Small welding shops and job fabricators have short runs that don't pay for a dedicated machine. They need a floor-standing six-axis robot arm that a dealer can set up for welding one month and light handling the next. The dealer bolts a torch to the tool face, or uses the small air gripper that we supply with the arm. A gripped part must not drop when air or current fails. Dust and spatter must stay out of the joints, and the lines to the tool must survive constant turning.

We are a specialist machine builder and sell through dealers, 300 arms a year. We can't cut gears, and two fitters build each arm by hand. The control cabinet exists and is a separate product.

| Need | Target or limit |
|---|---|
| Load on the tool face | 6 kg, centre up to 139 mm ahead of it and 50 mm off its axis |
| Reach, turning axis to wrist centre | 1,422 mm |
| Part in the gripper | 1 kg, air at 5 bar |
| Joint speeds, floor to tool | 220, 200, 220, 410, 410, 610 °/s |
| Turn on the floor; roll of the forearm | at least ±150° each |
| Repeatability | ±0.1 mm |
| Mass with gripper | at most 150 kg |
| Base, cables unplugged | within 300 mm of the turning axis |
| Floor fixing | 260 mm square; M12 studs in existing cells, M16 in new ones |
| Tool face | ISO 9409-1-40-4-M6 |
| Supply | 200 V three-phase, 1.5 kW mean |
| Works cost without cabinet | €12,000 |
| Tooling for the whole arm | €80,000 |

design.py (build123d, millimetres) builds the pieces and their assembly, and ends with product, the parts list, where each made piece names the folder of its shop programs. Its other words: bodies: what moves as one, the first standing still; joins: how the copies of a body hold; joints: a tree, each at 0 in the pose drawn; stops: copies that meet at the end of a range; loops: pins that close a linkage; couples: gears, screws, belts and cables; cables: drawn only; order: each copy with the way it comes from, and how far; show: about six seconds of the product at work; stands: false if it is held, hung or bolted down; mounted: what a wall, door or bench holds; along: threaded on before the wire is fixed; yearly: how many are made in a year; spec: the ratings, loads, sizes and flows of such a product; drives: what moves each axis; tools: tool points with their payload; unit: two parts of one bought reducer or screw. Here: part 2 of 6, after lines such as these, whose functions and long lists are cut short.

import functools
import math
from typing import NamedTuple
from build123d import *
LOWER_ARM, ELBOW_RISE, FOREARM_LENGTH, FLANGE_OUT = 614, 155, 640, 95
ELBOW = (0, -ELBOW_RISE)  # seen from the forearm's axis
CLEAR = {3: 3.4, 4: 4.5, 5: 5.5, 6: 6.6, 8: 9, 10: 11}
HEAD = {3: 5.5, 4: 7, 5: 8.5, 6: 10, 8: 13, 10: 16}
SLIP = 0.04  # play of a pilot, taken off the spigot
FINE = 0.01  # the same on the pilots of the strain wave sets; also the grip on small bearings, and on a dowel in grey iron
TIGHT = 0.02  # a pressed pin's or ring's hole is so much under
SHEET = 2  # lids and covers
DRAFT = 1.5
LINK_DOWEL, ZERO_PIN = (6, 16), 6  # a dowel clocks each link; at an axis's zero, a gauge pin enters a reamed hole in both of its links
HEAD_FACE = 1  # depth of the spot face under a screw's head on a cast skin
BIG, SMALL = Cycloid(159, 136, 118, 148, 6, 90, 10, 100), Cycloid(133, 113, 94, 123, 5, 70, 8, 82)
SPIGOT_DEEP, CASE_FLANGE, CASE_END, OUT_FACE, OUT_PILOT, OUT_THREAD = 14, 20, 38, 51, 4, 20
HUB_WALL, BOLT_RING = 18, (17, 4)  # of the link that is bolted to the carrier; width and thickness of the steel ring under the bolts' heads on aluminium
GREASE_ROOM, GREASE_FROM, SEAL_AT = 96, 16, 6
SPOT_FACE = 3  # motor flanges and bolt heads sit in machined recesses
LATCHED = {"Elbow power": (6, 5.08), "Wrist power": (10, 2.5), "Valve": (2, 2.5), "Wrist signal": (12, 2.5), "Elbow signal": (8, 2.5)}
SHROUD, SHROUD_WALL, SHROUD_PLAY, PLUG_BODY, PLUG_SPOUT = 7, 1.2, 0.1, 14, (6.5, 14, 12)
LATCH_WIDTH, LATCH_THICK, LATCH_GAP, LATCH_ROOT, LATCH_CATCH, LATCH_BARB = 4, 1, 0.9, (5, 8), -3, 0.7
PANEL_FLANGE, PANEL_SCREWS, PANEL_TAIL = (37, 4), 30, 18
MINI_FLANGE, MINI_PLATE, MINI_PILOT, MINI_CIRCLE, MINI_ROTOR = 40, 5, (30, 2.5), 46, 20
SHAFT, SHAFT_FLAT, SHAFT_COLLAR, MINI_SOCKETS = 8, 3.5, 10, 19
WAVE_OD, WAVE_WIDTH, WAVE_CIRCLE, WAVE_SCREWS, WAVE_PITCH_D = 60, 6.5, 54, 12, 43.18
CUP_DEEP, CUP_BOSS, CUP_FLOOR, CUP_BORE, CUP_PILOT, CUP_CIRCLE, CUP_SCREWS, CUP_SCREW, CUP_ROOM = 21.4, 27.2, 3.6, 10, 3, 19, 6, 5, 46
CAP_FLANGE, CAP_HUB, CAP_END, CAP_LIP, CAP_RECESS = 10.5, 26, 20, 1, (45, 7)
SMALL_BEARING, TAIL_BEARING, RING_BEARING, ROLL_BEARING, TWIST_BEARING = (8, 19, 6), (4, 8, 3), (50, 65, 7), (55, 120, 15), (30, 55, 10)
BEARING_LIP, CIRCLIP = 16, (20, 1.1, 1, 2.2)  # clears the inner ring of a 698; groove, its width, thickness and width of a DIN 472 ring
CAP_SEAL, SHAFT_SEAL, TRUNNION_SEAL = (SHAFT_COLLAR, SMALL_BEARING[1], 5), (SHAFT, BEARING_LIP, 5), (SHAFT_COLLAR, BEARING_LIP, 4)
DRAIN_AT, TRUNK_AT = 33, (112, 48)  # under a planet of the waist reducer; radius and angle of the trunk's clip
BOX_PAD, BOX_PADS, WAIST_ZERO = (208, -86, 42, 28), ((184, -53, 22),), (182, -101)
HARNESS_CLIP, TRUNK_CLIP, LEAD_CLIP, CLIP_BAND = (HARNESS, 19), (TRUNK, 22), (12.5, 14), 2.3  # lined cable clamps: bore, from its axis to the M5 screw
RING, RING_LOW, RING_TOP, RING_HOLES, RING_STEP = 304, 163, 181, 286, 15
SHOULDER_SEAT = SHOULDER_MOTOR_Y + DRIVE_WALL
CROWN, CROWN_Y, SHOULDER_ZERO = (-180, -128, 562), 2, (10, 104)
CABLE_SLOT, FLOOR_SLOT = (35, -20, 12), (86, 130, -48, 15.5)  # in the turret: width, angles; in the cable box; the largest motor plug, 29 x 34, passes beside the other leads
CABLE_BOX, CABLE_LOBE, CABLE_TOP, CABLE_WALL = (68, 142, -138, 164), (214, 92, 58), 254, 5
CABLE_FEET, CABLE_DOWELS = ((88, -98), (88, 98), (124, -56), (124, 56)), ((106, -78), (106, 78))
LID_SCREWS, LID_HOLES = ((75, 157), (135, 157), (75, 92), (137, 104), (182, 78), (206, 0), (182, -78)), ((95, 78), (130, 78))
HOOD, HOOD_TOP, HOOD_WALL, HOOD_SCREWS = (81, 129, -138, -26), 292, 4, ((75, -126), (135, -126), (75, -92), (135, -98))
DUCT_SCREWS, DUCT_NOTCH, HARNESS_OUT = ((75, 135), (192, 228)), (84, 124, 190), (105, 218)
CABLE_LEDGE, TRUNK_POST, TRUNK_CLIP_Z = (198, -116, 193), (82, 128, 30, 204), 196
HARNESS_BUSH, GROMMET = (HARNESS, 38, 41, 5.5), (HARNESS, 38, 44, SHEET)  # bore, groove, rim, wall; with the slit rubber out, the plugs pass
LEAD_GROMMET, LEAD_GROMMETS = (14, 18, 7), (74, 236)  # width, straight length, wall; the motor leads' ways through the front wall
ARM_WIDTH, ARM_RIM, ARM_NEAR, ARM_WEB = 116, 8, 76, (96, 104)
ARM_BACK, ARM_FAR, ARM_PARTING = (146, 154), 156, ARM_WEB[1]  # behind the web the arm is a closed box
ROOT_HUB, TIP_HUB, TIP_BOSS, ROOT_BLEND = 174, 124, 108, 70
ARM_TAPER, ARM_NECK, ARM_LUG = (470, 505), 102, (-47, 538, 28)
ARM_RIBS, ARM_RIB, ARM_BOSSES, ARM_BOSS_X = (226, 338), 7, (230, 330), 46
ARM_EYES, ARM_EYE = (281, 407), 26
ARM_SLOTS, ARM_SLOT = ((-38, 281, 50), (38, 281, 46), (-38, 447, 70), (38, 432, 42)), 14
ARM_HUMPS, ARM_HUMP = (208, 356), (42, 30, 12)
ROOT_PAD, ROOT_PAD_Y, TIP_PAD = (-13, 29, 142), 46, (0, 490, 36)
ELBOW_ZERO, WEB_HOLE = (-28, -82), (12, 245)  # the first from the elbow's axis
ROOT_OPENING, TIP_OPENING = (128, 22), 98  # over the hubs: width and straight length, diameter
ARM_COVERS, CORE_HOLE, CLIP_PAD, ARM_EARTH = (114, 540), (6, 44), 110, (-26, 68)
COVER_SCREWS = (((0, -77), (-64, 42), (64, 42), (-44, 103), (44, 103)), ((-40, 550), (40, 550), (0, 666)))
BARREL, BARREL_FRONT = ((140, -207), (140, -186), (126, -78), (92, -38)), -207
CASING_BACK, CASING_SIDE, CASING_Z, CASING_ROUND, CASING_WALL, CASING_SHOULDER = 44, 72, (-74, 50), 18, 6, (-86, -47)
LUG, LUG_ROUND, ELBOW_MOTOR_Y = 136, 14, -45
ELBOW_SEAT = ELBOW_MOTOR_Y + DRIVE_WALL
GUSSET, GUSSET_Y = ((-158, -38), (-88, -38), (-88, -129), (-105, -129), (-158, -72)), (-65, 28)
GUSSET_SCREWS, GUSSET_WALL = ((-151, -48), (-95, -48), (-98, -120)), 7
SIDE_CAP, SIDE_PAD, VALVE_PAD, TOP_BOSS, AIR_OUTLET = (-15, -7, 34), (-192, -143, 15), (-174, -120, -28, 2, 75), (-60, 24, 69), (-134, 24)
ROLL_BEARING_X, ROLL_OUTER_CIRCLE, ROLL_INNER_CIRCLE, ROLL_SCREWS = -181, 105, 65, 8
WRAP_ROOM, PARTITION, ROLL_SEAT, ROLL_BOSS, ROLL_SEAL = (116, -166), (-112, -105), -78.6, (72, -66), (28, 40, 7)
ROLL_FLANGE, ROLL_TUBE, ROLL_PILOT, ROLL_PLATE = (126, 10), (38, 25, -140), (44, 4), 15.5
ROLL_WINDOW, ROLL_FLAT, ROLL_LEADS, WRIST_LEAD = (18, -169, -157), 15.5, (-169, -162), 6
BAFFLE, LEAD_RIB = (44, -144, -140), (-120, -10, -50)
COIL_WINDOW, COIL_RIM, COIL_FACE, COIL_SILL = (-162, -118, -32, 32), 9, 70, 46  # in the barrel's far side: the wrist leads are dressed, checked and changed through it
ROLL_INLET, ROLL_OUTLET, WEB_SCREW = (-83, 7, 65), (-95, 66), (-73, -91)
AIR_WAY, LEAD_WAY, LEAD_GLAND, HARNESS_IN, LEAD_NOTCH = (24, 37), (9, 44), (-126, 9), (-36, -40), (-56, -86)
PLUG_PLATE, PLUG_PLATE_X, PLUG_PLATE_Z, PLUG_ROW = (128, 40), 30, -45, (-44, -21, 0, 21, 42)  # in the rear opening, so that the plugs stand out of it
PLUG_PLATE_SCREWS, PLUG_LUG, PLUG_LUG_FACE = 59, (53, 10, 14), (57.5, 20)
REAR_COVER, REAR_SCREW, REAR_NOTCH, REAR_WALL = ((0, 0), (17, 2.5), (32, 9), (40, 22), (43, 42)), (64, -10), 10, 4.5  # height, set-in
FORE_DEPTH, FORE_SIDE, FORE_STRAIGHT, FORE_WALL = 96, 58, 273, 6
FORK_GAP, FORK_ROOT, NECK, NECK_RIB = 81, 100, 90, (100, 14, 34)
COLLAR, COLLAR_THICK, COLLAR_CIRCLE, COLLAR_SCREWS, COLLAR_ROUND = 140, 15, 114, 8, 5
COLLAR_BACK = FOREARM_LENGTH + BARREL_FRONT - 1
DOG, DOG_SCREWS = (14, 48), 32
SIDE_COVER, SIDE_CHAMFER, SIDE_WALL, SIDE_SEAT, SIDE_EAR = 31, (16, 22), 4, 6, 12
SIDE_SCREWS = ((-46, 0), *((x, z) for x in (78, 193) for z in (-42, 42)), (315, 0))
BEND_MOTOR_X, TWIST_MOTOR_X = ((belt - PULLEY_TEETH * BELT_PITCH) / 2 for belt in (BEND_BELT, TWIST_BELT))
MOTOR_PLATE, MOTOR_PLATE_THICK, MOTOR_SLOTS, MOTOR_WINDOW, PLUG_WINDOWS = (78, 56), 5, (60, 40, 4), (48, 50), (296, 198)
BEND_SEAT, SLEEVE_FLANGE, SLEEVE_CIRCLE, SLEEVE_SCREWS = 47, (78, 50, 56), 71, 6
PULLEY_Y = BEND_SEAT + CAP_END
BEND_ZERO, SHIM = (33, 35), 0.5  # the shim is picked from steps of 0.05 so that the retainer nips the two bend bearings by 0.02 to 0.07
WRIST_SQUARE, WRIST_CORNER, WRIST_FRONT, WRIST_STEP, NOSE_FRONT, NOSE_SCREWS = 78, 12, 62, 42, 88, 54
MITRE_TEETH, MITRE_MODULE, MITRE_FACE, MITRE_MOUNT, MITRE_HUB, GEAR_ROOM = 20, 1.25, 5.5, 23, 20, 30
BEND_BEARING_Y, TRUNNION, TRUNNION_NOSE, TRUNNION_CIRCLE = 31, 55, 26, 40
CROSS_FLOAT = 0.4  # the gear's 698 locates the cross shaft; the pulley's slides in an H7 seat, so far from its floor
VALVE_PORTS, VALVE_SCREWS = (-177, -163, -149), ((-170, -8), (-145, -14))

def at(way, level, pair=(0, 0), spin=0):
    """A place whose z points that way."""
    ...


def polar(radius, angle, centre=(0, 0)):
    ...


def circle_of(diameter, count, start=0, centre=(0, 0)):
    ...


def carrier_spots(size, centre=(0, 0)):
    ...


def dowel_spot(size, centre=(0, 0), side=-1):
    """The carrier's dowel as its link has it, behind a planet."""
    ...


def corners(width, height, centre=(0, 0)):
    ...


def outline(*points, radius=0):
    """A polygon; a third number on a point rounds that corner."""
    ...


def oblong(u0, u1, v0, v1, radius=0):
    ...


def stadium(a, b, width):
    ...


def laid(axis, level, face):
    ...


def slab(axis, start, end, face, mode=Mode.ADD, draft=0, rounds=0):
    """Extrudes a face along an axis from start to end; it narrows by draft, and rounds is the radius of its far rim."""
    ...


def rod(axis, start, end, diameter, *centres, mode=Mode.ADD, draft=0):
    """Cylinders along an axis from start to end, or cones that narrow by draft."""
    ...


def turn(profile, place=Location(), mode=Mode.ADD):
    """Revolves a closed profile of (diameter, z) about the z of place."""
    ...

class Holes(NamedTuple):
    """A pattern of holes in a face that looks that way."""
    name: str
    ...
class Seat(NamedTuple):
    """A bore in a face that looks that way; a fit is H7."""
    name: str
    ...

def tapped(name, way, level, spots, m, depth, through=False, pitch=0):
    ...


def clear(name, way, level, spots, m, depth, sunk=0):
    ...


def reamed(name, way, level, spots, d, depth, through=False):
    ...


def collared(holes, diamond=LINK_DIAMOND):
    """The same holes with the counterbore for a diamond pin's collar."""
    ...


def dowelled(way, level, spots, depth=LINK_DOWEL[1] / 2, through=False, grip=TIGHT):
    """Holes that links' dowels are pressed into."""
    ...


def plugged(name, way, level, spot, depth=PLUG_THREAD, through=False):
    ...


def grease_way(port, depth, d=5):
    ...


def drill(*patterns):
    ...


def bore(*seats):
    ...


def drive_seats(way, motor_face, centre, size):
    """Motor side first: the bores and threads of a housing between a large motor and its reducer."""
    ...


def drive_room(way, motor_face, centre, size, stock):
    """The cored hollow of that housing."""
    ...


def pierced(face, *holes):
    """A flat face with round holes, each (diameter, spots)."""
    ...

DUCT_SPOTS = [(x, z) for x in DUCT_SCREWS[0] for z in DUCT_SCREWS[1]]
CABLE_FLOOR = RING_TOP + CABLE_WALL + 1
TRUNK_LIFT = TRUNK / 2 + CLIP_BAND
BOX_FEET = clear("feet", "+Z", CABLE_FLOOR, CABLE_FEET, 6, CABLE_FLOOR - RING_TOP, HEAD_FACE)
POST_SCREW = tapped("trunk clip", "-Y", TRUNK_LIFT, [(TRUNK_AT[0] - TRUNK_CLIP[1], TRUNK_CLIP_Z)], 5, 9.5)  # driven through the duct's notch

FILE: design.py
CABLE_BOX_HOLES = [BOX_FEET, tapped("lid screws", "+Z", CABLE_TOP, [*LID_SCREWS, *HOOD_SCREWS], 5, 12), tapped("duct plate screws", "-Y", CABLE_BOX[2], DUCT_SPOTS, 5, 10),
                   reamed("dowels", "-Z", RING_TOP, CABLE_DOWELS, LINK_DOWEL[0], CABLE_FLOOR - RING_TOP, True), reamed("zero pin", "-Z", RING_TOP, [WAIST_ZERO], ZERO_PIN, CABLE_LEDGE[2] - RING_TOP, True),
                   tapped("zero gauge", "+Z", CABLE_LEDGE[2], [(157, -100), (157, -110), (168, -100), (168, -110)], 4, 6), POST_SCREW, Holes("harness way", "+Y", CABLE_BOX[3] + 1, [HARNESS_OUT], HARNESS_BUSH[1], 12, through=True)]


def cable_box_plan(inset=0, near=0):
    (x0, x1, y0, y1), (back, side, corner), i = CABLE_BOX, CABLE_LOBE, inset
    return outline((x0 + i, y0 + near, 3 * bool(i)), (x1 - i, y0 + near, 3 * bool(i)), (x1 - i, -side + i, 6), (back - i, -side + i, corner - i), (back - i, side - i, corner - i), (x1 - i, side - i, 6), (x1 - i, y1 - i, 8 - i), (x0 + i, y1 - i, 8 - i))


def cable_box_skin(stock=0):
    with BuildPart() as skin:
        slab("Z", CABLE_TOP + 3, RING_TOP - 3, cable_box_plan(near=-8), draft=1)
        slab("X", 0, RING, outline((CABLE_BOX[2] - stock, RING_TOP - stock), (RING, RING_TOP - stock), (RING, CABLE_TOP + stock), (CABLE_BOX[2] - 1.7 * stock, CABLE_TOP + stock)), Mode.INTERSECT)
    return skin.part


def cable_ledge(top, bottom):
    """The zero gauge's ledge between two levels."""
    with BuildPart() as ledge:
        slab("Z", CABLE_TOP + 3, RING_TOP - 3, oblong(CABLE_BOX[1] - 4, CABLE_LEDGE[0] + 1, CABLE_LEDGE[1] - 1, -CABLE_LOBE[1] + 50, 6), draft=1)
        slab("Z", top, bottom, oblong(0, RING, -RING, 0), Mode.INTERSECT)
    return ledge.part


def cable_box_room():
    top = CABLE_TOP + 3
    with BuildPart() as room:
        slab("Z", top, CABLE_FLOOR, cable_box_plan(CABLE_WALL, 12), draft=1, rounds=3)
        rod("Z", CABLE_FLOOR, top, 14, *LID_SCREWS, *HOOD_SCREWS, mode=Mode.SUBTRACT, draft=1)
        slab("Z", CABLE_FLOOR, TRUNK_POST[3], oblong(*TRUNK_POST[:2], TRUNK_LIFT, TRUNK_POST[2], 2), Mode.SUBTRACT)
        slab("Y", CABLE_BOX[2] - 10, CABLE_BOX[2] + 16, outline((DUCT_NOTCH[0] - 2, top), (DUCT_NOTCH[0], DUCT_NOTCH[2], 6), (DUCT_NOTCH[1], DUCT_NOTCH[2], 6), (DUCT_NOTCH[1] + 2, top)))
        for y in (-LEAD_GROMMETS[0], LEAD_GROMMETS[0]):  # the leads are laid in from above, and the lid closes the notches
            slab("Z", CABLE_FLOOR, top, oblong(CABLE_BOX[0], CABLE_BOX[0] + LEAD_GROMMET[2], y - LEAD_GROMMET[0], y + LEAD_GROMMET[0]), Mode.SUBTRACT)
            slab("X", CABLE_BOX[0] - 2, CABLE_BOX[0] + 8, stadium((y, LEAD_GROMMETS[1] - LEAD_GROMMET[1] / 2), (y, top), LEAD_GROMMET[0]))
        slab("Z", RING_TOP - 4, CABLE_FLOOR + 1, oblong(*FLOOR_SLOT, 10), draft=-2)
    return room.part


def shell(skin, room, *holes):
    with BuildPart() as piece:
        add(skin)
        add(room, mode=Mode.SUBTRACT)
        drill(*holes)
    return piece.part


def make_cable_box():
    return shell([cable_box_skin(), cable_ledge(CABLE_LEDGE[2], RING_TOP)], cable_box_room(), *CABLE_BOX_HOLES)


def lid_flat():
    with BuildSketch() as lid:
        add(pierced(cable_box_plan(), (CLEAR[5], [*LID_SCREWS, *HOOD_SCREWS]), (4, LID_HOLES)))
        add(oblong(HOOD[0] + 6, HOOD[1] - 6, HOOD[2] + 8, HOOD[3] - 8, 6), mode=Mode.SUBTRACT)
    return lid.face()


def make_cable_box_lid():
    with BuildPart() as lid:
        extrude(lid_flat(), SHEET)
    return lid.part


HOOD_FOOT, HOOD_HIGH = 5, HOOD_TOP - CABLE_TOP - SHEET
HOOD_HOLES = clear("screws", "+Z", HOOD_FOOT, HOOD_SCREWS, 5, HOOD_FOOT, HEAD_FACE)


def hood_skin(stock=0):
    with BuildPart() as skin:
        slab("Z", -3, HOOD_HIGH, oblong(*HOOD, 6), draft=DRAFT, rounds=4)
        slab("Z", -3, HOOD_FOOT, oblong(CABLE_BOX[0], CABLE_BOX[1], HOOD[2] + 3, -84, 5), draft=2)
        split(bisect_by=Plane.XY.offset(-stock))
    return skin.part


def hood_room():
    (x0, x1, y0, y1), w = HOOD, HOOD_WALL
    with BuildPart() as room:
        slab("Z", -3, HOOD_HIGH - w, oblong(x0 + w, x1 - w, y0 + w, y1 - w, 4), draft=DRAFT, rounds=2)
    return room.part


def make_duct_hood():
    return shell(hood_skin(), hood_room(), HOOD_HOLES)


def duct_plate_flat():
    return pierced(oblong(CABLE_BOX[0], CABLE_BOX[1], RING_TOP + 1, CABLE_TOP + SHEET, 3), (CLEAR[5], DUCT_SPOTS))


def make_duct_plate():
    with BuildPart() as plate:
        extrude(duct_plate_flat(), SHEET)
    return plate.part


# ---------------------------------------------------------------- lower arm

TIP = (0, LOWER_ARM)
ROOT_FACE, TIP_FACE = SHOULDER_SEAT + OUT_FACE, ELBOW_SEAT + OUT_FACE
ROOT_BOLTS = clear("shoulder bolts", "+Y", ROOT_FACE + HUB_WALL, carrier_spots(BIG), BIG.out_screw, HUB_WALL)
TIP_BOLTS = clear("elbow bolts", "+Y", TIP_FACE + HUB_WALL, carrier_spots(SMALL, TIP), SMALL.out_screw, HUB_WALL)
ARM_DRAINS = [plugged("grease drain", "+X", x, (y + HUB_WALL / 2, z)) for x, y, z in ((ROOT_HUB / 2 + 2.2, ROOT_FACE, 0), (TIP_BOSS / 2 + 1.2, TIP_FACE, LOWER_ARM))]  # outside the covers, from the high side of their drafted bosses
DRAIN_WAYS = [grease_way(drain, drain.level - DRAIN_AT) for drain in ARM_DRAINS]
ARM_CLIPS = tapped("harness clips", "+Y", CLIP_PAD, [(HARNESS_CLIP[1], z) for z in ARM_HUMPS], 5, 9.5)  # through the core holes
ARM_EARTH_SCREW = tapped("earth screw", "+Y", ARM_WEB[1], [ARM_EARTH], 4, 8)  # its seat is bare of paint
ARM_SEATS = [Seat("shoulder pilot", "-Y", ROOT_FACE - OUT_PILOT, (0, 0), BIG.carrier, OUT_PILOT), Seat("elbow pilot", "-Y", TIP_FACE - OUT_PILOT, TIP, SMALL.carrier, OUT_PILOT),
             *[Seat(f"{axis} bolt face", "+Y", bolts.level + SPOT_FACE, centre, size.out_circle + BOLT_RING[0] + 3, SPOT_FACE, False, 0) for axis, bolts, centre, size in (("shoulder", ROOT_BOLTS, (0, 0), BIG), ("elbow", TIP_BOLTS, TIP, SMALL))]]
ARM_TIES = Holes("tie holes", "-Y", ARM_WEB[0], [(x, z) for x in (-32, 32) for z in (176, 389)], 8, ARM_BACK[1] - ARM_WEB[0], through=True)
ELBOW_ZERO_SPOT = (ELBOW_ZERO[0], LOWER_ARM + ELBOW_ZERO[1])
ARM_DOWELS = [collared(dowelled("-Y", y, [dowel_spot(size, centre)])) for y, size, centre in ((ROOT_FACE, BIG, (0, 0)), (TIP_FACE, SMALL, TIP))]
ARM_HOLES = [ROOT_BOLTS, TIP_BOLTS, *ARM_DRAINS, *DRAIN_WAYS, *ARM_DOWELS, ARM_CLIPS, ARM_EARTH_SCREW, ARM_TIES, tapped("cover screws", "+Y", ARM_FAR, [*COVER_SCREWS[0], *COVER_SCREWS[1]], 5, 10),
             *[Holes("grease sump", "-Y", y, [(DRAIN_AT, z)], 8, HUB_WALL / 2 + 3) for y, z in ((ROOT_FACE, 0), (TIP_FACE, LOWER_ARM))],
             tapped("fitting threads", "-Y", ARM_NEAR, [(x, z) for x in (-ARM_BOSS_X, ARM_BOSS_X) for z in ARM_BOSSES], 5, 8), tapped("web thread", "-Y", ARM_WEB[0], [WEB_HOLE], 4, ARM_WEB[1] - ARM_WEB[0], True),
             tapped("zero gauge at the shoulder", "-Y", ROOT_PAD_Y, [(-6, 124), (6, 135), (20, 124), (0, 97)], 4, 6), reamed("zero pin at the shoulder", "-Y", ROOT_PAD_Y, [SHOULDER_ZERO], ZERO_PIN, 10),
             tapped("zero gauge at the elbow", "-Y", ARM_NEAR, circle_of(24, 4, 0, TIP_PAD[:2]), 4, 6), reamed("zero pin at the elbow", "-Y", ARM_NEAR, [ELBOW_ZERO_SPOT], ZERO_PIN, 10),
             tapped("limit dog", "-Y", ARM_NEAR, [ARM_LUG[:2]], 10, 14)]


def arm_side(inset=0):
    """The arm from the side: two hubs, blended into the beam."""
    half, neck = ARM_WIDTH / 2 - inset, ARM_NECK / 2 - inset
    with BuildSketch() as side:
        add(outline((-half, 0), (half, 0), (half, ARM_TAPER[0], 80), (neck, ARM_TAPER[1], 80), (neck, LOWER_ARM), (-neck, LOWER_ARM), (-neck, ARM_TAPER[1], 80), (-half, ARM_TAPER[0], 80)))
        Circle(ROOT_HUB / 2 - inset)
        with Locations(TIP):
            Circle(TIP_HUB / 2 - inset)
        fillet([v for v in side.vertices() if 30 < v.Y < 90], ROOT_BLEND + inset)
        fillet([v for v in side.vertices() if LOWER_ARM - 50 < v.Y < LOWER_ARM - 10], 30 + inset)
    return side.face()


def arm_end(k, inset, level):
    """The side's outline from that level to the shoulder's end (0) or the elbow's (1)."""
    with BuildSketch() as end:
        add(arm_side(inset))
        add(oblong(-ROOT_HUB, ROOT_HUB, *((-ROOT_HUB, level), (level, 2 * LOWER_ARM))[k]), mode=Mode.INTERSECT)
        fillet([v for v in end.vertices() if abs(v.Y - level) < 0.01], 6)
    return end.face()


def arm_openings():
    """Over the shoulder's hub and the elbow's; fully round, since the box's twist would crack a corner."""
    width, straight = ROOT_OPENING
    return stadium((0, 0), (0, straight), width), Face(Wire.make_circle(TIP_OPENING / 2)).moved(Location(TIP))


def arm_room():
    """The box's hollow, with an opening over each hub and a core hole over each clip."""
    with BuildPart() as room:
        for level in (ARM_WEB[1], ARM_BACK[0]):
            slab("Y", ARM_BACK[0] - 10, level, arm_side(ARM_RIM + 1), rounds=3)
        for opening in arm_openings():
            slab("Y", ARM_BACK[0] - 10, ARM_FAR + 5, opening)
        rod("Y", ARM_BACK[0], ARM_FAR + 5, CORE_HOLE[1], *[(CORE_HOLE[0], z) for z in ARM_HUMPS])
        rod("Y", ARM_WEB[1], ARM_FAR + 5, 13, *COVER_SCREWS[0], *COVER_SCREWS[1], mode=Mode.SUBTRACT)
        for z in ARM_HUMPS:
            slab("Y", ARM_WEB[1], CLIP_PAD, stadium((-4, z), (HARNESS_CLIP[1], z), 18), Mode.SUBTRACT)
        for face in ARM_SEATS[2:]:
            rod("Y", ARM_WEB[1], face.level, face.d + 3, face.centre, draft=1)
    return room.part


def arm_hump(z):
    """A barrel on the web, against a rib."""
    width, length, high = ARM_HUMP
    radius = (width ** 2 / 4 + high ** 2) / (2 * high)
    with BuildPart() as hump:
        slab("Y", ARM_WEB[0] + 1, ARM_WEB[0] - high - 1, oblong(-width, width, z - length / 2 - 3, z + length / 2 + 3), draft=10)
        rod("Z", z - length, z + length, 2 * radius, (0, ARM_WEB[0] - high + radius), mode=Mode.INTERSECT)
    return hump.part


def arm_skin(stock=0):
    humps, inner, web = [arm_hump(z) for z in ARM_HUMPS], ARM_WIDTH / 2 - ARM_RIM, ARM_WEB[0]
    bays = ((ROOT_HUB / 2 + 4, ARM_RIBS[0] - ARM_RIB / 2), (ARM_RIBS[0] + ARM_RIB / 2, ARM_RIBS[1] - ARM_RIB / 2))
    last, neck, end = ARM_RIBS[1] + ARM_RIB / 2, ARM_NECK / 2 - ARM_RIM, LOWER_ARM - TIP_HUB / 2 - 2
    lip = [polar(r, a) for r, a in ((ROOT_HUB / 2 - 5, 58), (ROOT_HUB / 2 + 12, 64))]
    with BuildPart() as arm:
        slab("Y", ARM_PARTING, ARM_NEAR, arm_side(), draft=DRAFT)
        slab("Y", ARM_PARTING, ARM_BACK[1], arm_side(), draft=DRAFT, rounds=ARM_RIM)
        for k, level in enumerate(ARM_COVERS):
            slab("Y", ARM_BACK[0] - 2, ARM_FAR + 3, arm_end(k, 2, level), draft=DRAFT)
        for low, high in bays:
            slab("Y", ARM_NEAR, web, oblong(-inner, inner, low, high, 16), Mode.SUBTRACT, 4, 4)
        slab("Y", ARM_NEAR, web, outline((-inner, last), (inner, last), (neck, end), (-neck, end), radius=16), Mode.SUBTRACT, 4, 4)
        rod("Y", ARM_PARTING, ARM_NEAR, 17, *[(x, z) for x in (-ARM_BOSS_X, ARM_BOSS_X) for z in ARM_BOSSES], draft=4)
        rod("Y", ARM_PARTING, ARM_NEAR, ARM_LUG[2], ARM_LUG[:2], ELBOW_ZERO_SPOT, draft=2)
        rod("Y", ARM_PARTING, ARM_PARTING + 8, ARM_LUG[2], ARM_LUG[:2], draft=20)
        rod("Y", ARM_NEAR + 1, ROOT_FACE - OUT_PILOT, ROOT_HUB - 6, draft=3)
        rod("Y", ARM_NEAR + 1, TIP_FACE - OUT_PILOT, TIP_BOSS + 3, TIP, draft=2)
        slab("Y", ARM_PARTING, ROOT_FACE - 1, oblong(ROOT_HUB / 2 - 14, ARM_DRAINS[0].level + 0.8, -11, 11, 4), draft=2)
        slab("Y", web + 1, ROOT_PAD_Y, outline((ROOT_PAD[0] - 9, 84, 14), (ROOT_PAD[1] + 9, 84, 14), (ROOT_PAD[1] + 7, ROOT_PAD[2] + 7, 22), (ROOT_PAD[0] - 7, ROOT_PAD[2] + 7, 22)), draft=8, rounds=2)
        slab("Y", web + 1, ROOT_PAD_Y + 3, outline((*lip[0], 5), (*lip[1], 5), (0, ROOT_HUB / 2 + 22, 90), (-lip[1][0], lip[1][1], 5), (-lip[0][0], lip[0][1], 5), (0, ROOT_HUB / 2 - 6, 70)), draft=3)
        slab("Y", web + 1, ARM_NEAR, oblong(-TIP_PAD[2] / 2 - 3, TIP_PAD[2] / 2 + 3, TIP_PAD[1] - 22, TIP_PAD[1] + 22, 14), draft=8, rounds=2)
        add(humps)
        for x, z, length in ARM_SLOTS:  # cast openings, narrowest on the parting
            slab("Y", ARM_PARTING, web - 3, stadium((x, z - (length - ARM_SLOT) / 2), (x, z + (length - ARM_SLOT) / 2), ARM_SLOT - 1), Mode.SUBTRACT, -4)
        rod("Y", ARM_PARTING, web - 3, ARM_EYE - 1, *[(0, z) for z in ARM_EYES], mode=Mode.SUBTRACT, draft=-4)
        split(bisect_by=Plane.XZ.offset(-ARM_FAR - stock))
    return arm.part


def make_lower_arm():
    casting = shell(arm_skin(), arm_room())
    with BuildPart() as arm:
        add(casting)
        bore(*ARM_SEATS)
        drill(*ARM_HOLES)
    return arm.part


def cover_flat(k):
    """The harness passes each cover on the joint's axis."""
    return pierced(arm_end(k, 2.5, ARM_COVERS[k]), (CLEAR[5], COVER_SCREWS[k]), (GROMMET[1], [(0, k * LOWER_ARM)]))


def plate_of(flat, thickness):
    with BuildPart() as plate:
        extrude(flat, thickness)
    return plate.part


def make_harness_cover():
    return plate_of(cover_flat(0), SHEET)


def make_elbow_cover():
    return plate_of(cover_flat(1), SHEET)


def bolt_ring_flat(size):
    """Spreads the carrier bolts' preload on the aluminium."""
    with BuildSketch() as ring:
        Circle((size.out_circle + BOLT_RING[0]) / 2 + 1)
        Circle((size.out_circle - BOLT_RING[0]) / 2 - 1, mode=Mode.SUBTRACT)
    return pierced(ring.face(), (CLEAR[size.out_screw], carrier_spots(size)))


def make_shoulder_bolt_ring():
    return plate_of(bolt_ring_flat(BIG), BOLT_RING[1])


def make_elbow_bolt_ring():
    return plate_of(bolt_ring_flat(SMALL), BOLT_RING[1])


# ---------------------------------------------------------------- elbow casing

ELBOW_SEATS, ELBOW_HOLES = drive_seats("-Y", ELBOW_MOTOR_Y, ELBOW, SMALL)
ROLL_BEARING_FRONT = ROLL_BEARING_X - ROLL_BEARING[2]
ROLL_SEAL_X = PARTITION[0] + 2
ROLL_SEATS = [Seat("flange recess", "-X", BARREL_FRONT, (0, 0), ROLL_FLANGE[0] + 2, ROLL_BEARING_FRONT - BARREL_FRONT, False),
              Seat("roll bearing seat", "-X", ROLL_BEARING_FRONT, (0, 0), ROLL_BEARING[1], ROLL_BEARING[2]),
              Seat("circular spline seat", "+X", ROLL_BOSS[1], (0, 0), WAVE_OD, ROLL_BOSS[1] - ROLL_SEAT),
              Seat("cup room", "+X", ROLL_SEAT, (0, 0), CUP_ROOM, ROLL_SEAT - ROLL_SEAL_X - ROLL_SEAL[2], False, 0),
              Seat("seal seat", "+X", ROLL_SEAL_X + ROLL_SEAL[2], (0, 0), ROLL_SEAL[1], ROLL_SEAL[2]),
              Seat("stem way", "+X", ROLL_SEAL_X, (0, 0), ROLL_SEAL[0] + 4, ROLL_SEAL_X - PARTITION[0], False, 0)]
REAR_SPOTS = [(y, REAR_SCREW[1]) for y in (-REAR_SCREW[0], REAR_SCREW[0])]
ROLL_GREASE = tapped("roll bearing grease", "-Y", -CASING_SIDE, [(SIDE_PAD[0] + 6, 0)], 6, CASING_SIDE - ROLL_BEARING[1] / 2 + 0.5, True)
ROLL_PORTS = [tapped("roll reducer's inlet", "+Z", ROLL_INLET[2], [ROLL_INLET[:2]], 6, 8), tapped("roll reducer's outlet", "+Y", ROLL_OUTLET[1], [(ROLL_OUTLET[0], 0)], 6, 10)]
ELBOW_GREASE = tapped("elbow grease", "+X", LUG / 2, [(ELBOW_MOTOR_Y + GREASE_FROM + 7, -ELBOW_RISE - 20)], 6, 8)
PLUG_PLATE_THREADS = tapped("plug plate screws", "+X", PLUG_PLATE_X, [(side * PLUG_PLATE_SCREWS, PLUG_PLATE_Z) for side in (-1, 1)], 4, 9)
PLUG_PLATE_SEATS = [Seat("plug plate's lug", "+X", CASING_BACK, (side * PLUG_LUG_FACE[0], PLUG_PLATE_Z), PLUG_LUG_FACE[1], CASING_BACK - PLUG_PLATE_X, False, 0) for side in (-1, 1)]
COIL_THREADS = tapped("coil cover screws", "+Y", COIL_FACE, [(x + 2 * i, z + 2 * j) for x, i in zip(COIL_WINDOW[:2], (-1, 1)) for z, j in zip(COIL_WINDOW[2:], (-1, 1))], 4, 9)
LEAD_CLIP_SCREW = tapped("lead clip", "-Y", LEAD_RIB[1], [(LEAD_RIB[0], LEAD_RIB[2] - LEAD_CLIP[1])], 5, 9.5)
CASING_ZERO = reamed("zero pin", "-Y", ELBOW_MOTOR_Y + 6, [(ELBOW_ZERO[0], ELBOW_ZERO[1] - ELBOW_RISE)], ZERO_PIN, 10, True)
CASING_HOLES = [*ELBOW_HOLES, PLUG_PLATE_THREADS, COIL_THREADS, LEAD_CLIP_SCREW, CASING_ZERO, ROLL_GREASE, ELBOW_GREASE, grease_way(ELBOW_GREASE, 28),
                *ROLL_PORTS, *[grease_way(port, port.level - CUP_ROOM / 2 + 2, 4) for port in ROLL_PORTS], tapped("web thread", "-Y", ELBOW_MOTOR_Y + 3, [WEB_SCREW], 4, 8),
                tapped("roll bearing screws", "-X", ROLL_BEARING_X, circle_of(ROLL_OUTER_CIRCLE, ROLL_SCREWS), 5, 12),
                tapped("circular spline screws", "+X", ROLL_SEAT, circle_of(WAVE_CIRCLE, WAVE_SCREWS), 3, 6),
                tapped("rear cover screws", "+X", CASING_BACK, REAR_SPOTS, 5, 13),
                tapped("plate screws", "-Y", GUSSET_Y[0], GUSSET_SCREWS, 4, 8),
                tapped("zero gauge", "-Y", -CASING_SIDE, [(-172, 0), (-153, 0)], 4, 6),
                tapped("valve screws", "+Z", VALVE_PAD[4], VALVE_SCREWS, 3, 7),
                tapped("air outlet", "+Z", VALVE_PAD[4], [AIR_OUTLET], 10, 28, True, 1),
                tapped("valve lead's gland", "+Z", VALVE_PAD[4], [LEAD_GLAND], 8, 21, True, 1)]


def casing_section(inset=0):
    return oblong(-CASING_SIDE + inset, CASING_SIDE - inset, CASING_Z[0] + inset, CASING_Z[1] - inset, max(CASING_ROUND - inset / 2, 6))


def gusset_room():
    (x0, z0), (x1, _), (_, z2), _, (_, z4) = GUSSET
    return outline((x0 + GUSSET_WALL, z0 - 17), (x1 - GUSSET_WALL, z0 - 17), (x1 - GUSSET_WALL, z2 + 17), (x1 - 21, z2 + 17), (x0 + GUSSET_WALL, z4 + 1), radius=4)


def lead_notch():
    """The elbow motor's leads are laid in from the side, and the plate closes the notch."""
    (y, z), (width, length, _) = LEAD_NOTCH, LEAD_GROMMET
    return oblong(GUSSET_Y[0] - 12, y + width / 2, z - (length + width) / 2, z + (length + width) / 2, width / 2)

def coil_window(more=0):
    x0, x1, z0, z1 = COIL_WINDOW
    return oblong(x0 - more, x1 + more, z0 - more, z1 + more, 8)


def casing_casting(stock=0):
    (front, full), w, back = CASING_SHOULDER, CASING_WALL, CASING_BACK + stock
    rise = -ELBOW_RISE
    with BuildPart() as casing:
        turn([(0, BARREL_FRONT - stock), (BARREL[0][0], BARREL_FRONT - stock), *BARREL[1:], (0, BARREL[-1][1])], at("+X", 0))
        loft([laid("X", x, casing_section(inset)) for x, inset in ((front, 19), (front + 9, 11), (full, 0), (back, 0))], ruled=True)
        slab("Y", ELBOW_MOTOR_Y - stock, ELBOW_SEAT + stock, oblong(-LUG / 2, LUG / 2, rise - LUG / 2, rise + LUG / 2, LUG_ROUND))
        slab("Y", ELBOW_MOTOR_Y + 3, ELBOW_SEAT - 3, outline((-92, -50), (40, -50), (40, -78), (32, -84, 4), (50, -100), (0, rise), (-66, rise - 56), (-86, rise + 17, 20), (-92, rise + 26)))
        slab("Y", GUSSET_Y[0] - stock, GUSSET_Y[1], outline(*GUSSET, radius=3), rounds=2)
        slab("Y", GUSSET_Y[0] + 1, 0, oblong(SIDE_PAD[1], GUSSET[1][0], GUSSET[0][1] - 4, -3, 2))
        slab("Y", ELBOW_MOTOR_Y + 6, ELBOW_MOTOR_Y + 16, oblong(-40, -16, rise - LUG / 2 - 24, rise - LUG / 2 + 4, 3))  # carries the zero pin's hole
        slab("Y", -50, -CASING_SIDE - stock, oblong(*SIDE_PAD[:2], -SIDE_PAD[2] / 2, SIDE_PAD[2] / 2, 6))
        slab("Y", -CASING_SIDE + 2, -CASING_SIDE - 4, Face(Wire.make_circle(SIDE_CAP[2] / 2)).moved(Location(SIDE_CAP[:2])), rounds=2)
        slab("Z", 50, VALVE_PAD[4] + stock, oblong(*VALVE_PAD[:4], 5))
        rod("Z", 45, VALVE_PAD[4] + stock, 20, AIR_OUTLET)
        rod("Z", 45, VALVE_PAD[4] + stock, 18, LEAD_GLAND)
        rod("Z", 45, TOP_BOSS[2], TOP_BOSS[1], (TOP_BOSS[0], 0))
        rod("Y", 50, CASING_SIDE, HARNESS_BUSH[2] + 12, HARNESS_IN)
        slab("Y", 40, COIL_FACE + stock, coil_window(COIL_RIM))
        turn([(0, BARREL_FRONT - stock), (ROLL_BEARING[1] - 2 * stock, BARREL_FRONT - stock), (ROLL_BEARING[1] - 2 * stock, ROLL_BEARING_X - stock), (96, ROLL_BEARING_X - stock), (96, WRAP_ROOM[1] + 3), (WRAP_ROOM[0], WRAP_ROOM[1] + 8),
              (WRAP_ROOM[0] - 3, PARTITION[0], 4), (0, PARTITION[0])], at("+X", 0), Mode.SUBTRACT)
        loft([laid("X", x, casing_section(inset)) for x, inset in ((front + 12, 11 + w), (full + 2, w), (back + 1, w))], ruled=True, mode=Mode.SUBTRACT)
        turn([(0, PARTITION[1]), (WRAP_ROOM[0] - 6, PARTITION[1], 3), (WRAP_ROOM[0] - 8, front + 8), (88, full - 4), (0, full - 4)], at("+X", 0), Mode.SUBTRACT)
        turn([BAFFLE[:2], (WRAP_ROOM[0] + 2, BAFFLE[1]), (WRAP_ROOM[0] + 2, BAFFLE[2]), BAFFLE[::2]], at("+X", 0))  # keeps the wrist leads' coil off the air hose
        rod("X", PARTITION[1] - 1, ROLL_BOSS[1], ROLL_BOSS[0])
        rod("Z", ROLL_BOSS[0] / 2 - 4, ROLL_INLET[2], 13, ROLL_INLET[:2])
        rod("Y", ROLL_BOSS[0] / 2 - 4, ROLL_OUTLET[1], 14, *ROLL_PORTS[1].spots)
        rod("X", PARTITION[0] - 1, ROLL_BOSS[1] + stock, ROLL_SEAL[0] + 4 - 2 * stock, mode=Mode.SUBTRACT)
        rod("X", ROLL_SEAL_X + ROLL_SEAL[2] + stock, ROLL_BOSS[1] + stock, CUP_ROOM - 2 * stock, mode=Mode.SUBTRACT)
        rod("X", CASING_BACK - 24, back, 15, *REAR_SPOTS)
        for side in (-1, 1):
            slab("X", PLUG_PLATE_X - PLUG_LUG[2], PLUG_PLATE_X + stock, oblong(side * PLUG_LUG[0], side * (CASING_SIDE - 2), PLUG_PLATE_Z - PLUG_LUG[1] / 2, PLUG_PLATE_Z + PLUG_LUG[1] / 2, 3))
        slab("Y", COIL_SILL, COIL_FACE + stock, coil_window(), Mode.SUBTRACT)
        slab("Y", GUSSET_Y[0] - stock, GUSSET_Y[1] - w, gusset_room(), Mode.SUBTRACT)
        slab("Z", -58, -46, oblong(GUSSET[0][0] + 8, GUSSET[1][0] - 8, -38, GUSSET_Y[1] - w - 0.5, 3), Mode.SUBTRACT)  # ways of the harness
        rod("X", PARTITION[0] - 2, PARTITION[1] + 2, 13, AIR_WAY, mode=Mode.SUBTRACT)
        rod("X", PARTITION[0] - 2, PARTITION[1] + 2, 10, LEAD_WAY, mode=Mode.SUBTRACT)
        slab("X", PARTITION[0] - 10, full + 10, oblong(-36, -10, -67, -42, 8), Mode.SUBTRACT)
        slab("Y", LEAD_RIB[1], GUSSET_Y[1] - w + 1, oblong(LEAD_RIB[0] - 7, LEAD_RIB[0] + 9, LEAD_RIB[2] - LEAD_CLIP[1] - 8, LEAD_RIB[2] + 3, 3))
        rod("Y", 40, CASING_SIDE - HARNESS_BUSH[3], HARNESS_BUSH[2] + 2, HARNESS_IN, mode=Mode.SUBTRACT)
        rod("Y", 40, CASING_SIDE + 1, HARNESS_BUSH[1], HARNESS_IN, mode=Mode.SUBTRACT)
        slab("X", GUSSET[1][0] - GUSSET_WALL - 1, GUSSET[1][0] + 1, lead_notch(), Mode.SUBTRACT)
        drive_room("-Y", ELBOW_MOTOR_Y, ELBOW, SMALL, stock)
    return casing.part


def make_elbow_casing():
    casting = casing_casting()
    with BuildPart() as casing:
        add(casting)
        bore(*ELBOW_SEATS, *ROLL_SEATS, *PLUG_PLATE_SEATS)
        drill(*CASING_HOLES)
    return casing.part


REAR_HOLES, REAR_ROWS = clear("screws", "+Z", REAR_NOTCH, REAR_SPOTS, 5, REAR_NOTCH, HEAD_FACE), [(-3, -0.2), *REAR_COVER[1:]]


def rear_cover_skin(stock=0):
    with BuildPart() as skin:
        loft([laid("Z", z, casing_section(inset)) for z, inset in REAR_ROWS])
        for y, z in REAR_SPOTS:
            slab("Z", REAR_NOTCH, REAR_COVER[-1][0], stadium((y, z), (1.5 * y, z), 12), Mode.SUBTRACT, -2)
        split(bisect_by=Plane.XY.offset(-stock))
    return skin.part


def rear_cover_room():
    with BuildPart() as room:
        loft([laid("Z", z - REAR_WALL * (k > 1) * k / 4, casing_section(inset + REAR_WALL)) for k, (z, inset) in enumerate(REAR_ROWS)])
        for y, z in REAR_SPOTS:
            slab("Z", -3, REAR_COVER[-1][0], stadium((y, z), (1.5 * y, z), 20), Mode.SUBTRACT, -2)
    return room.part


def make_rear_cover():
    return shell(rear_cover_skin(), rear_cover_room(), REAR_HOLES)


def elbow_plate_flat():
    return pierced(outline(*GUSSET, radius=3), (CLEAR[4], GUSSET_SCREWS))


def make_elbow_plate():
    with BuildPart() as plate:
        extrude(elbow_plate_flat(), SHEET)
    return plate.part


def coil_cover_flat():
    return pierced(coil_window(COIL_RIM), (CLEAR[4], COIL_THREADS.spots))


def make_coil_cover():
    return plate_of(coil_cover_flat(), SHEET)


def shroud_size(size, more=0):
    """Half the length and width of a latching socket's shroud."""
    poles, pitch = size
    return [pitch * n / 2 + 0.5 + SHROUD_PLAY + SHROUD_WALL + more for n in (poles / 2, 2)]


def shroud(size, more=0):
    x, y = shroud_size(size, more)
    return oblong(-x, x, -y, y, 0.8)


PANEL_SPOTS = circle_of(PANEL_SCREWS, 2)


def plug_plate_flat():
    with BuildSketch() as flat:
        RectangleRounded(*PLUG_PLATE, 14)
        for y, size in zip(PLUG_ROW, LATCHED.values()):
            add(Location((y, 0), 90) * shroud(size, LATCH_BARB + 0.2), mode=Mode.SUBTRACT)
    return pierced(flat.face(), (CLEAR[3], [(y, z) for y in PLUG_ROW for z, _ in PANEL_SPOTS]), (CLEAR[4], circle_of(2 * PLUG_PLATE_SCREWS, 2)))


def make_plug_plate():
    return plate_of(plug_plate_flat(), SHEET)


# Roll shaft, z = the casing's x: flange, journal, tube with the wrist harness's window, seal stem, pilot
ROLL_FACE, ROLL_END = BARREL_FRONT - 1, ROLL_SEAT - CUP_DEEP
ROLL_SHAFT = [(ROLL_TUBE[1], ROLL_FACE - ROLL_PILOT[1], 1), (ROLL_PILOT[0] - SLIP, ROLL_FACE - ROLL_PILOT[1], 0.5), (ROLL_PILOT[0] - SLIP, ROLL_FACE), (ROLL_FLANGE[0], ROLL_FACE, 0.5), (ROLL_FLANGE[0], ROLL_FACE + ROLL_FLANGE[1], 0.5),
              (76, ROLL_FACE + ROLL_FLANGE[1]), (76, ROLL_BEARING_FRONT), (ROLL_BEARING[0] - FINE, ROLL_BEARING_FRONT), (ROLL_BEARING[0] - FINE, ROLL_BEARING_X - 1, 1), (ROLL_TUBE[0], ROLL_BEARING_X - 1), (ROLL_TUBE[0], ROLL_TUBE[2], 2),
              (ROLL_SEAL[0], ROLL_TUBE[2]), (ROLL_SEAL[0], ROLL_END, 0.5), (CUP_BORE - FINE, ROLL_END), (CUP_BORE - FINE, ROLL_END + CUP_PILOT, 0.3), (0, ROLL_END + CUP_PILOT), (0, ROLL_TUBE[2] - 6), (ROLL_TUBE[1], ROLL_TUBE[2] - 6)]
CUP_SPOTS, COLLAR_SPOTS, COLLAR_DOWEL = circle_of(CUP_CIRCLE, CUP_SCREWS), circle_of(COLLAR_CIRCLE, COLLAR_SCREWS, 180 / COLLAR_SCREWS), polar(COLLAR_CIRCLE / 2, 90 / COLLAR_SCREWS)
ROLL_INNER_BOLTS = clear("bearing screws", "-Z", ROLL_FACE, circle_of(ROLL_INNER_CIRCLE, ROLL_SCREWS), 5, ROLL_BEARING_FRONT - ROLL_FACE, 5.5)
ROLL_SHAFT_HOLES = [ROLL_INNER_BOLTS, tapped("collar screws", "-Z", ROLL_FACE, COLLAR_SPOTS, 6, ROLL_FLANGE[1], True),
                    Holes("ways to the outer ring's screws", "-Z", ROLL_FACE, circle_of(ROLL_OUTER_CIRCLE, ROLL_SCREWS), HEAD[5] + 1, ROLL_FLANGE[1], through=True),
                    tapped("flexspline screws", "+Z", ROLL_END, CUP_SPOTS, CUP_SCREW, 12), dowelled("-Z", ROLL_FACE, [COLLAR_DOWEL], ROLL_FLANGE[1], True)]


def turned_piece(profile, *holes):
    with BuildPart() as piece:
        turn(profile)
        drill(*holes)
    return piece.part


def roll_window(more=0):
    return stadium(*[(0, z) for z in ROLL_WINDOW[1:]], ROLL_WINDOW[0] + more)


def make_roll_shaft():
    with BuildPart() as shaft:
        turn(ROLL_SHAFT)
        slab("Y", -ROLL_FLAT, -ROLL_TUBE[0], oblong(-ROLL_TUBE[0], ROLL_TUBE[0], ROLL_BEARING_X, ROLL_TUBE[2]), Mode.SUBTRACT)
        slab("Y", -ROLL_FLAT, 0, roll_window(), Mode.SUBTRACT)
        drill(*ROLL_SHAFT_HOLES)
    return shaft.part


# Roll motor plate, z from the circular spline's seat; it holds the motor shaft's seal
PLATE_SEAL_END = CAP_RECESS[1] + SHAFT_SEAL[2]
ROLL_MOTOR_PLATE = [CAP_RECESS, (CAP_RECESS[0], WAVE_WIDTH), (WAVE_OD - FINE, WAVE_WIDTH, 0.5), (WAVE_OD - FINE, ROLL_PLATE, 0.3), (MINI_PILOT[0], ROLL_PLATE, 0.5), (MINI_PILOT[0], PLATE_SEAL_END + 0.8),
                    (SHAFT + 5, PLATE_SEAL_END + 0.8), (SHAFT + 5, PLATE_SEAL_END), (SHAFT_SEAL[1], PLATE_SEAL_END), (SHAFT_SEAL[1], CAP_RECESS[1], 0.5)]
MINI_SPOTS = circle_of(MINI_CIRCLE, 2, 45)
ROLL_PLATE_BOLTS = clear("circular spline screws", "+Z", ROLL_PLATE, circle_of(WAVE_CIRCLE, WAVE_SCREWS), 3, ROLL_PLATE - WAVE_WIDTH)
ROLL_PLATE_HOLES = [ROLL_PLATE_BOLTS, tapped("motor screws", "+Z", ROLL_PLATE, MINI_SPOTS, 4, ROLL_PLATE - WAVE_WIDTH, True)]


def make_roll_motor_plate():
    return turned_piece(ROLL_MOTOR_PLATE, *ROLL_PLATE_HOLES)


# ---------------------------------------------------------------- forearm

COLLAR_FRONT, MOTORS_X = COLLAR_BACK - COLLAR_THICK, (BEND_MOTOR_X, TWIST_MOTOR_X)
COLLAR_BOLTS = Holes("collar screws", "+X", COLLAR_BACK, COLLAR_SPOTS, 7, COLLAR_THICK, through=True)  # coarse, so that the back-boring cutter passes
COLLAR_SUNK = [Seat("sunk head", "-X", COLLAR_FRONT, spot, HEAD[6] + 0.6, 6, False, 0) for spot in COLLAR_SPOTS if abs(spot[1]) > FORE_DEPTH / 2]  # only the four heads beside the ribs stand out
COLLAR_FACED = [Seat("spot face", "-X", COLLAR_FRONT, spot, HEAD[6] + 0.6, HEAD_FACE, False, 0) for spot in COLLAR_SPOTS if abs(spot[1]) < FORE_DEPTH / 2]
DOG_FLAT = COLLAR / 2 - 1
DOG_SPOTS = [((COLLAR_FRONT + COLLAR_BACK) / 2, z) for z in (-DOG_SCREWS / 2, DOG_SCREWS / 2)]
FORE_SEATS = [Seat("sleeve recess", "-Y", -FORE_SIDE, (0, 0), SLEEVE_FLANGE[0] + 1, FORE_SIDE - SLEEVE_FLANGE[1], False, 0),
              Seat("sleeve seat", "-Y", -SLEEVE_FLANGE[1], (0, 0), RING_BEARING[1], SLEEVE_FLANGE[1] - FORK_GAP / 2),
              Seat("bearing seat", "+Y", FORE_SIDE, (0, 0), RING_BEARING[1], RING_BEARING[2] + 2 * SHIM),
              Seat("trunnion way", "+Y", FORE_SIDE - RING_BEARING[2] - 2 * SHIM, (0, 0), RING_BEARING[1] - 4, FORE_SIDE - RING_BEARING[2] - 2 * SHIM - FORK_GAP / 2, False, 0),
              Seat("shaft pilot", "+X", COLLAR_BACK, (0, 0), ROLL_PILOT[0], ROLL_PILOT[1] + 1)]
SLEEVE_SPOTS = circle_of(SLEEVE_CIRCLE, SLEEVE_SCREWS, 30)
FORE_HOLES = [COLLAR_BOLTS, tapped("sleeve screws", "-Y", -SLEEVE_FLANGE[1], SLEEVE_SPOTS, 3, SLEEVE_FLANGE[1] - FORK_GAP / 2, True), tapped("retainer screws", "+Y", FORE_SIDE, SLEEVE_SPOTS, 3, 8),
              tapped("dog screws", "-Y", -DOG_FLAT, DOG_SPOTS, 4, 8), reamed("dowel", "+X", COLLAR_BACK, [COLLAR_DOWEL], LINK_DOWEL[0], 7),
              reamed("zero pin", "+Y", FORE_SIDE, [(BEND_ZERO[0], -BEND_ZERO[1])], ZERO_PIN, FORE_SIDE - FORK_GAP / 2, True),
              *[tapped("cover screws", way, y, SIDE_SCREWS, 4, 8) for way, y in (("-Y", -FORE_SIDE), ("+Y", FORE_SIDE))],
              *[tapped("motor plate screws", way, y, corners(*MOTOR_SLOTS[:2], (x, 0)), 4, 9, True) for way, y, x in (("-Y", -FORE_SIDE, BEND_MOTOR_X), ("+Y", FORE_SIDE, TWIST_MOTOR_X))]]


def forearm_casting(stock=0):
    side, w, inside = FORE_SIDE + stock, FORE_WALL, FORE_SIDE - 9
    with BuildPart() as room:
        slab("Y", -inside, inside, stadium((0, 0), (FORE_STRAIGHT, 0), FORE_DEPTH - 2 * w))
        slab("Y", -side, side, oblong(FORK_ROOT + w, FOREARM_LENGTH, -FORE_DEPTH, FORE_DEPTH), Mode.INTERSECT)
        fillet(room.edges(), 4)
        for y in (-1, 1):
            rod("Y", y * side, y * (FORE_SIDE - 14), 13, *SIDE_SCREWS[3:], mode=Mode.SUBTRACT)
        turn([(0, FORE_STRAIGHT), (NECK - 2 * w - 8, FORE_STRAIGHT), (NECK - 2 * w - 8, FORE_STRAIGHT + 46), (NECK - 2 * w, FORE_STRAIGHT + 56), (NECK - 2 * w, COLLAR_FRONT - 6), (ROLL_PILOT[0] - 6, COLLAR_FRONT + 6),
              (ROLL_PILOT[0] - 6, COLLAR_BACK + 5), (0, COLLAR_BACK + 5)], at("+X", 0))
        for x, end, y in zip(MOTORS_X, PLUG_WINDOWS, (side, -side)):  # a motor goes in from one side, and is plugged in from the other
            slab("Y", 0, -y, oblong(x - MOTOR_WINDOW[0] / 2, x + MOTOR_WINDOW[0] / 2, -MOTOR_WINDOW[1] / 2, MOTOR_WINDOW[1] / 2, 4))
            slab("Y", 0, y, oblong(x - MOTOR_WINDOW[0] / 2, end, -MOTOR_WINDOW[1] / 2, MOTOR_WINDOW[1] / 2, 4))
    with BuildPart() as forearm:
        slab("Y", -side, side, stadium((0, 0), (FORE_STRAIGHT, 0), FORE_DEPTH))
        rod("Y", -side, side, SIDE_EAR, SIDE_SCREWS[0])
        revolve(outline((FORE_STRAIGHT, 0), (FORE_STRAIGHT, NECK / 2), (COLLAR_FRONT, NECK / 2, COLLAR_ROUND), (COLLAR_FRONT, COLLAR / 2, COLLAR_ROUND), (COLLAR_BACK + stock, COLLAR / 2), (COLLAR_BACK + stock, 0)), Axis.X)
        for y in (-1, 1):
            (tip, crest, root), foot = (v / 2 for v in NECK_RIB), NECK / 2 - 5
            slab("X", FORE_STRAIGHT, COLLAR_FRONT + 1, outline((y * foot, -root), (y * tip, -crest, 5), (y * tip, crest, 5), (y * foot, root)))
        slab("Y", -60, -DOG_FLAT - stock, oblong(COLLAR_FRONT, COLLAR_BACK + stock, -DOG[1] / 2, DOG[1] / 2))
        slab("Y", -DOG_FLAT - stock, -COLLAR, oblong(COLLAR_FRONT, COLLAR_BACK + stock, -DOG[1], DOG[1]), Mode.SUBTRACT)
        slab("Z", -FORE_DEPTH, FORE_DEPTH, outline((-FORE_DEPTH, -FORK_GAP / 2), (FORK_ROOT, -FORK_GAP / 2, 10), (FORK_ROOT, FORK_GAP / 2, 10), (-FORE_DEPTH, FORK_GAP / 2)), Mode.SUBTRACT)
        add(room.part, mode=Mode.SUBTRACT)
        rod("Y", -side, side, RING_BEARING[1] - 4 - 2 * stock, mode=Mode.SUBTRACT)
    return forearm.part


def make_forearm():
    casting = forearm_casting()
    with BuildPart() as forearm:
        add(casting)
        bore(*FORE_SEATS, *COLLAR_SUNK, *COLLAR_FACED)
        drill(*FORE_HOLES)
    return forearm.part


def roll_dog_flat():
    return pierced(oblong(COLLAR_FRONT, COLLAR_FRONT + DOG[0], -DOG[1] / 2, DOG[1] / 2, 2), (CLEAR[4], DOG_SPOTS))


def make_roll_dog():  # carries the roll's zero mark; it is no stop
    with BuildPart() as dog:
        extrude(roll_dog_flat(), SHEET)
    return dog.part


SIDE_HOLES = clear("screws", "+Z", SIDE_SEAT, SIDE_SCREWS, 4, SIDE_SEAT)


def side_cover_form(wall=0):
    """Skirt, bevel and flat top, swept round the two ends."""
    r, top, (wide, high) = FORE_DEPTH / 2 - wall, SIDE_COVER - wall, SIDE_CHAMFER
    half = outline((0, -3), (r + 0.1, -3), (r - 0.4, SIDE_COVER - high - wall / 3, 12 - wall), (r - wide + wall / 2, top, 8 - wall), (0, top))
    with BuildPart() as form:
        slab("X", 0, FORE_STRAIGHT, half)
        revolve(laid("X", 0, half), Axis.Z, 90)
        revolve(laid("X", FORE_STRAIGHT, half), Axis((FORE_STRAIGHT, 0, 0), (0, 0, -1)), 90)
        mirror(about=Plane.XZ)
    return form.part


def scallops(width):
    """Round each screw, open toward the cover's edge."""
    return [stadium((x, z), (x, 1.5 * z) if z else (x + math.copysign(20, x), z), width) for x, z in SIDE_SCREWS]


def side_cover_skin(stock=0):
    form = side_cover_form()
    with BuildPart() as skin:
        add(form)
        rod("Z", -3, SIDE_SEAT, SIDE_EAR + 0.3, SIDE_SCREWS[0], draft=2)
        for scallop in scallops(9.5):
            slab("Z", SIDE_SEAT, SIDE_COVER, scallop, Mode.SUBTRACT, -3)
        split(bisect_by=Plane.XY.offset(-stock))
    return skin.part


def side_cover_room():
    form = side_cover_form(SIDE_WALL)
    with BuildPart() as room:
        add(form)
        for scallop in scallops(16):
            slab("Z", -3, SIDE_COVER, scallop, Mode.SUBTRACT, -3)
        rod("Z", -3, SHEET + 1, SLEEVE_FLANGE[0] + 3.5, draft=3)  # clears the bearing retainer
    return room.part


def make_side_cover():
    return shell(side_cover_skin(), side_cover_room(), SIDE_HOLES)


MOTOR_PLATE_HOLES = tapped("motor screws", "+Z", MOTOR_PLATE_THICK, MINI_SPOTS, 4, MOTOR_PLATE_THICK, True)


def motor_plate_flat():
    with BuildSketch() as plate:
        RectangleRounded(*MOTOR_PLATE, 4)
        Circle(MINI_PILOT[0] / 2 + 0.15, mode=Mode.SUBTRACT)
        with Locations(*corners(*MOTOR_SLOTS[:2])):
            SlotCenterToCenter(MOTOR_SLOTS[2], CLEAR[4], mode=Mode.SUBTRACT)  # tightens the belt
    return plate.face()


def make_motor_plate():
    with BuildPart() as plate:
        extrude(motor_plate_flat(), MOTOR_PLATE_THICK)
        drill(MOTOR_PLATE_HOLES)
    return plate.part


# ---------------------------------------------------------------- wrist

HALF_WRIST, LIP_Y = WRIST_SQUARE / 2, BEND_BEARING_Y + RING_BEARING[2]
RING_JOURNAL, RING_RELIEF = RING_BEARING[0] + TIGHT / 2, 0.4  # k5; the gap between the near bearing's inner ring and the housing
SLEEVE_JOURNAL = RING_BEARING[0] - 2 * FINE  # g6: this inner ring stands still under the load, so the sleeve slides into it by hand, and the shim's nip holds it on the shoulder
BEND_SLEEVE = [(CUP_ROOM - 1, BEND_BEARING_Y), (SLEEVE_JOURNAL, BEND_BEARING_Y, 0.5), (SLEEVE_JOURNAL, LIP_Y), (TRUNNION, LIP_Y), (TRUNNION, HALF_WRIST + 0.5), (RING_BEARING[1] - FINE, HALF_WRIST + 0.5, 0.5), (RING_BEARING[1] - FINE, SLEEVE_FLANGE[1]),
               (SLEEVE_FLANGE[0], SLEEVE_FLANGE[1], 0.3), (SLEEVE_FLANGE[0], SLEEVE_FLANGE[2], 0.3), (WAVE_OD, SLEEVE_FLANGE[2], 0.5), (WAVE_OD, BEND_SEAT), (CUP_ROOM - 1, BEND_SEAT)]
SLEEVE_BOLTS = clear("flange screws", "+Z", SLEEVE_FLANGE[2], SLEEVE_SPOTS, 3, SLEEVE_FLANGE[2] - SLEEVE_FLANGE[1])
SLEEVE_HOLES = [SLEEVE_BOLTS, tapped("circular spline screws", "+Z", BEND_SEAT, circle_of(WAVE_CIRCLE, WAVE_SCREWS), 3, BEND_SEAT - LIP_Y, True)]


def make_bend_sleeve():
    return turned_piece(BEND_SLEEVE, *SLEEVE_HOLES)


# An input shaft runs in a 698 in its cap, and beyond the wave generator in a tail bearing under the flexspline's pilot.
SMALL_SEAT, CAP_BEARING = SMALL_BEARING[1] - 0.016, CAP_END - SMALL_BEARING[2]  # N7
BEARING_CAP = [(CAP_RECESS[0], WAVE_WIDTH), (WAVE_OD - FINE, WAVE_WIDTH, 0.5), (WAVE_OD - FINE, CAP_FLANGE, 0.3), (CAP_HUB, CAP_FLANGE), (CAP_HUB, CAP_END + CAP_LIP, 0.5), (BEARING_LIP, CAP_END + CAP_LIP), (BEARING_LIP, CAP_END),
               (SMALL_SEAT, CAP_END), (SMALL_SEAT, CAP_RECESS[1], 0.5), CAP_RECESS]
CAP_BOLTS = clear("circular spline screws", "+Z", CAP_FLANGE, circle_of(WAVE_CIRCLE, WAVE_SCREWS), 3, CAP_FLANGE - WAVE_WIDTH)


def make_bearing_cap():
    with BuildPart() as cap:
        turn(BEARING_CAP)
        rod("Z", CAP_BEARING - CIRCLIP[1], CAP_BEARING, CIRCLIP[0], mode=Mode.SUBTRACT)
        drill(CAP_BOLTS)
    return cap.part


def tail_seats(way, level):
    """The tail bearing's seat in a flexspline's pilot, whose end is at that level."""
    deep = CUP_PILOT + TAIL_BEARING[2]
    return [Seat("tail bearing seat", way, level, (0, 0), TAIL_BEARING[1] - FINE, deep, True, 0.3), Seat("tail relief", way, level + (deep if way[0] == "-" else -deep), (0, 0), TAIL_BEARING[1] - 1.5, 0.5, False, 0)]


FAR_BEARING_Y, TRUNNION_SEAL_Y = FORE_SIDE - RING_BEARING[2] - SHIM, MITRE_MOUNT + SMALL_BEARING[2] + 1 + TRUNNION_SEAL[2]
FLOATING_SEAT_Y = PULLEY_Y - SMALL_BEARING[2] - CROSS_FLOAT
TRUNNION_PROFILE = [(SMALL_SEAT, MITRE_MOUNT, 0.3), (GEAR_ROOM - FINE, MITRE_MOUNT, 0.5), (GEAR_ROOM - FINE, HALF_WRIST), (TRUNNION, HALF_WRIST, 0.3), (TRUNNION, FAR_BEARING_Y), (RING_JOURNAL, FAR_BEARING_Y), (RING_JOURNAL, FORE_SIDE, 0.5),
                    (TRUNNION_NOSE, FORE_SIDE), (TRUNNION_NOSE, PULLEY_Y, 0.5), (SMALL_BEARING[1], PULLEY_Y, 0.3), (SMALL_BEARING[1], FLOATING_SEAT_Y), (BEARING_LIP - 2, FLOATING_SEAT_Y),
                    (BEARING_LIP - 2, TRUNNION_SEAL_Y), (BEARING_LIP, TRUNNION_SEAL_Y), (BEARING_LIP, MITRE_MOUNT + SMALL_BEARING[2], 0.3), (SMALL_SEAT, MITRE_MOUNT + SMALL_BEARING[2])]
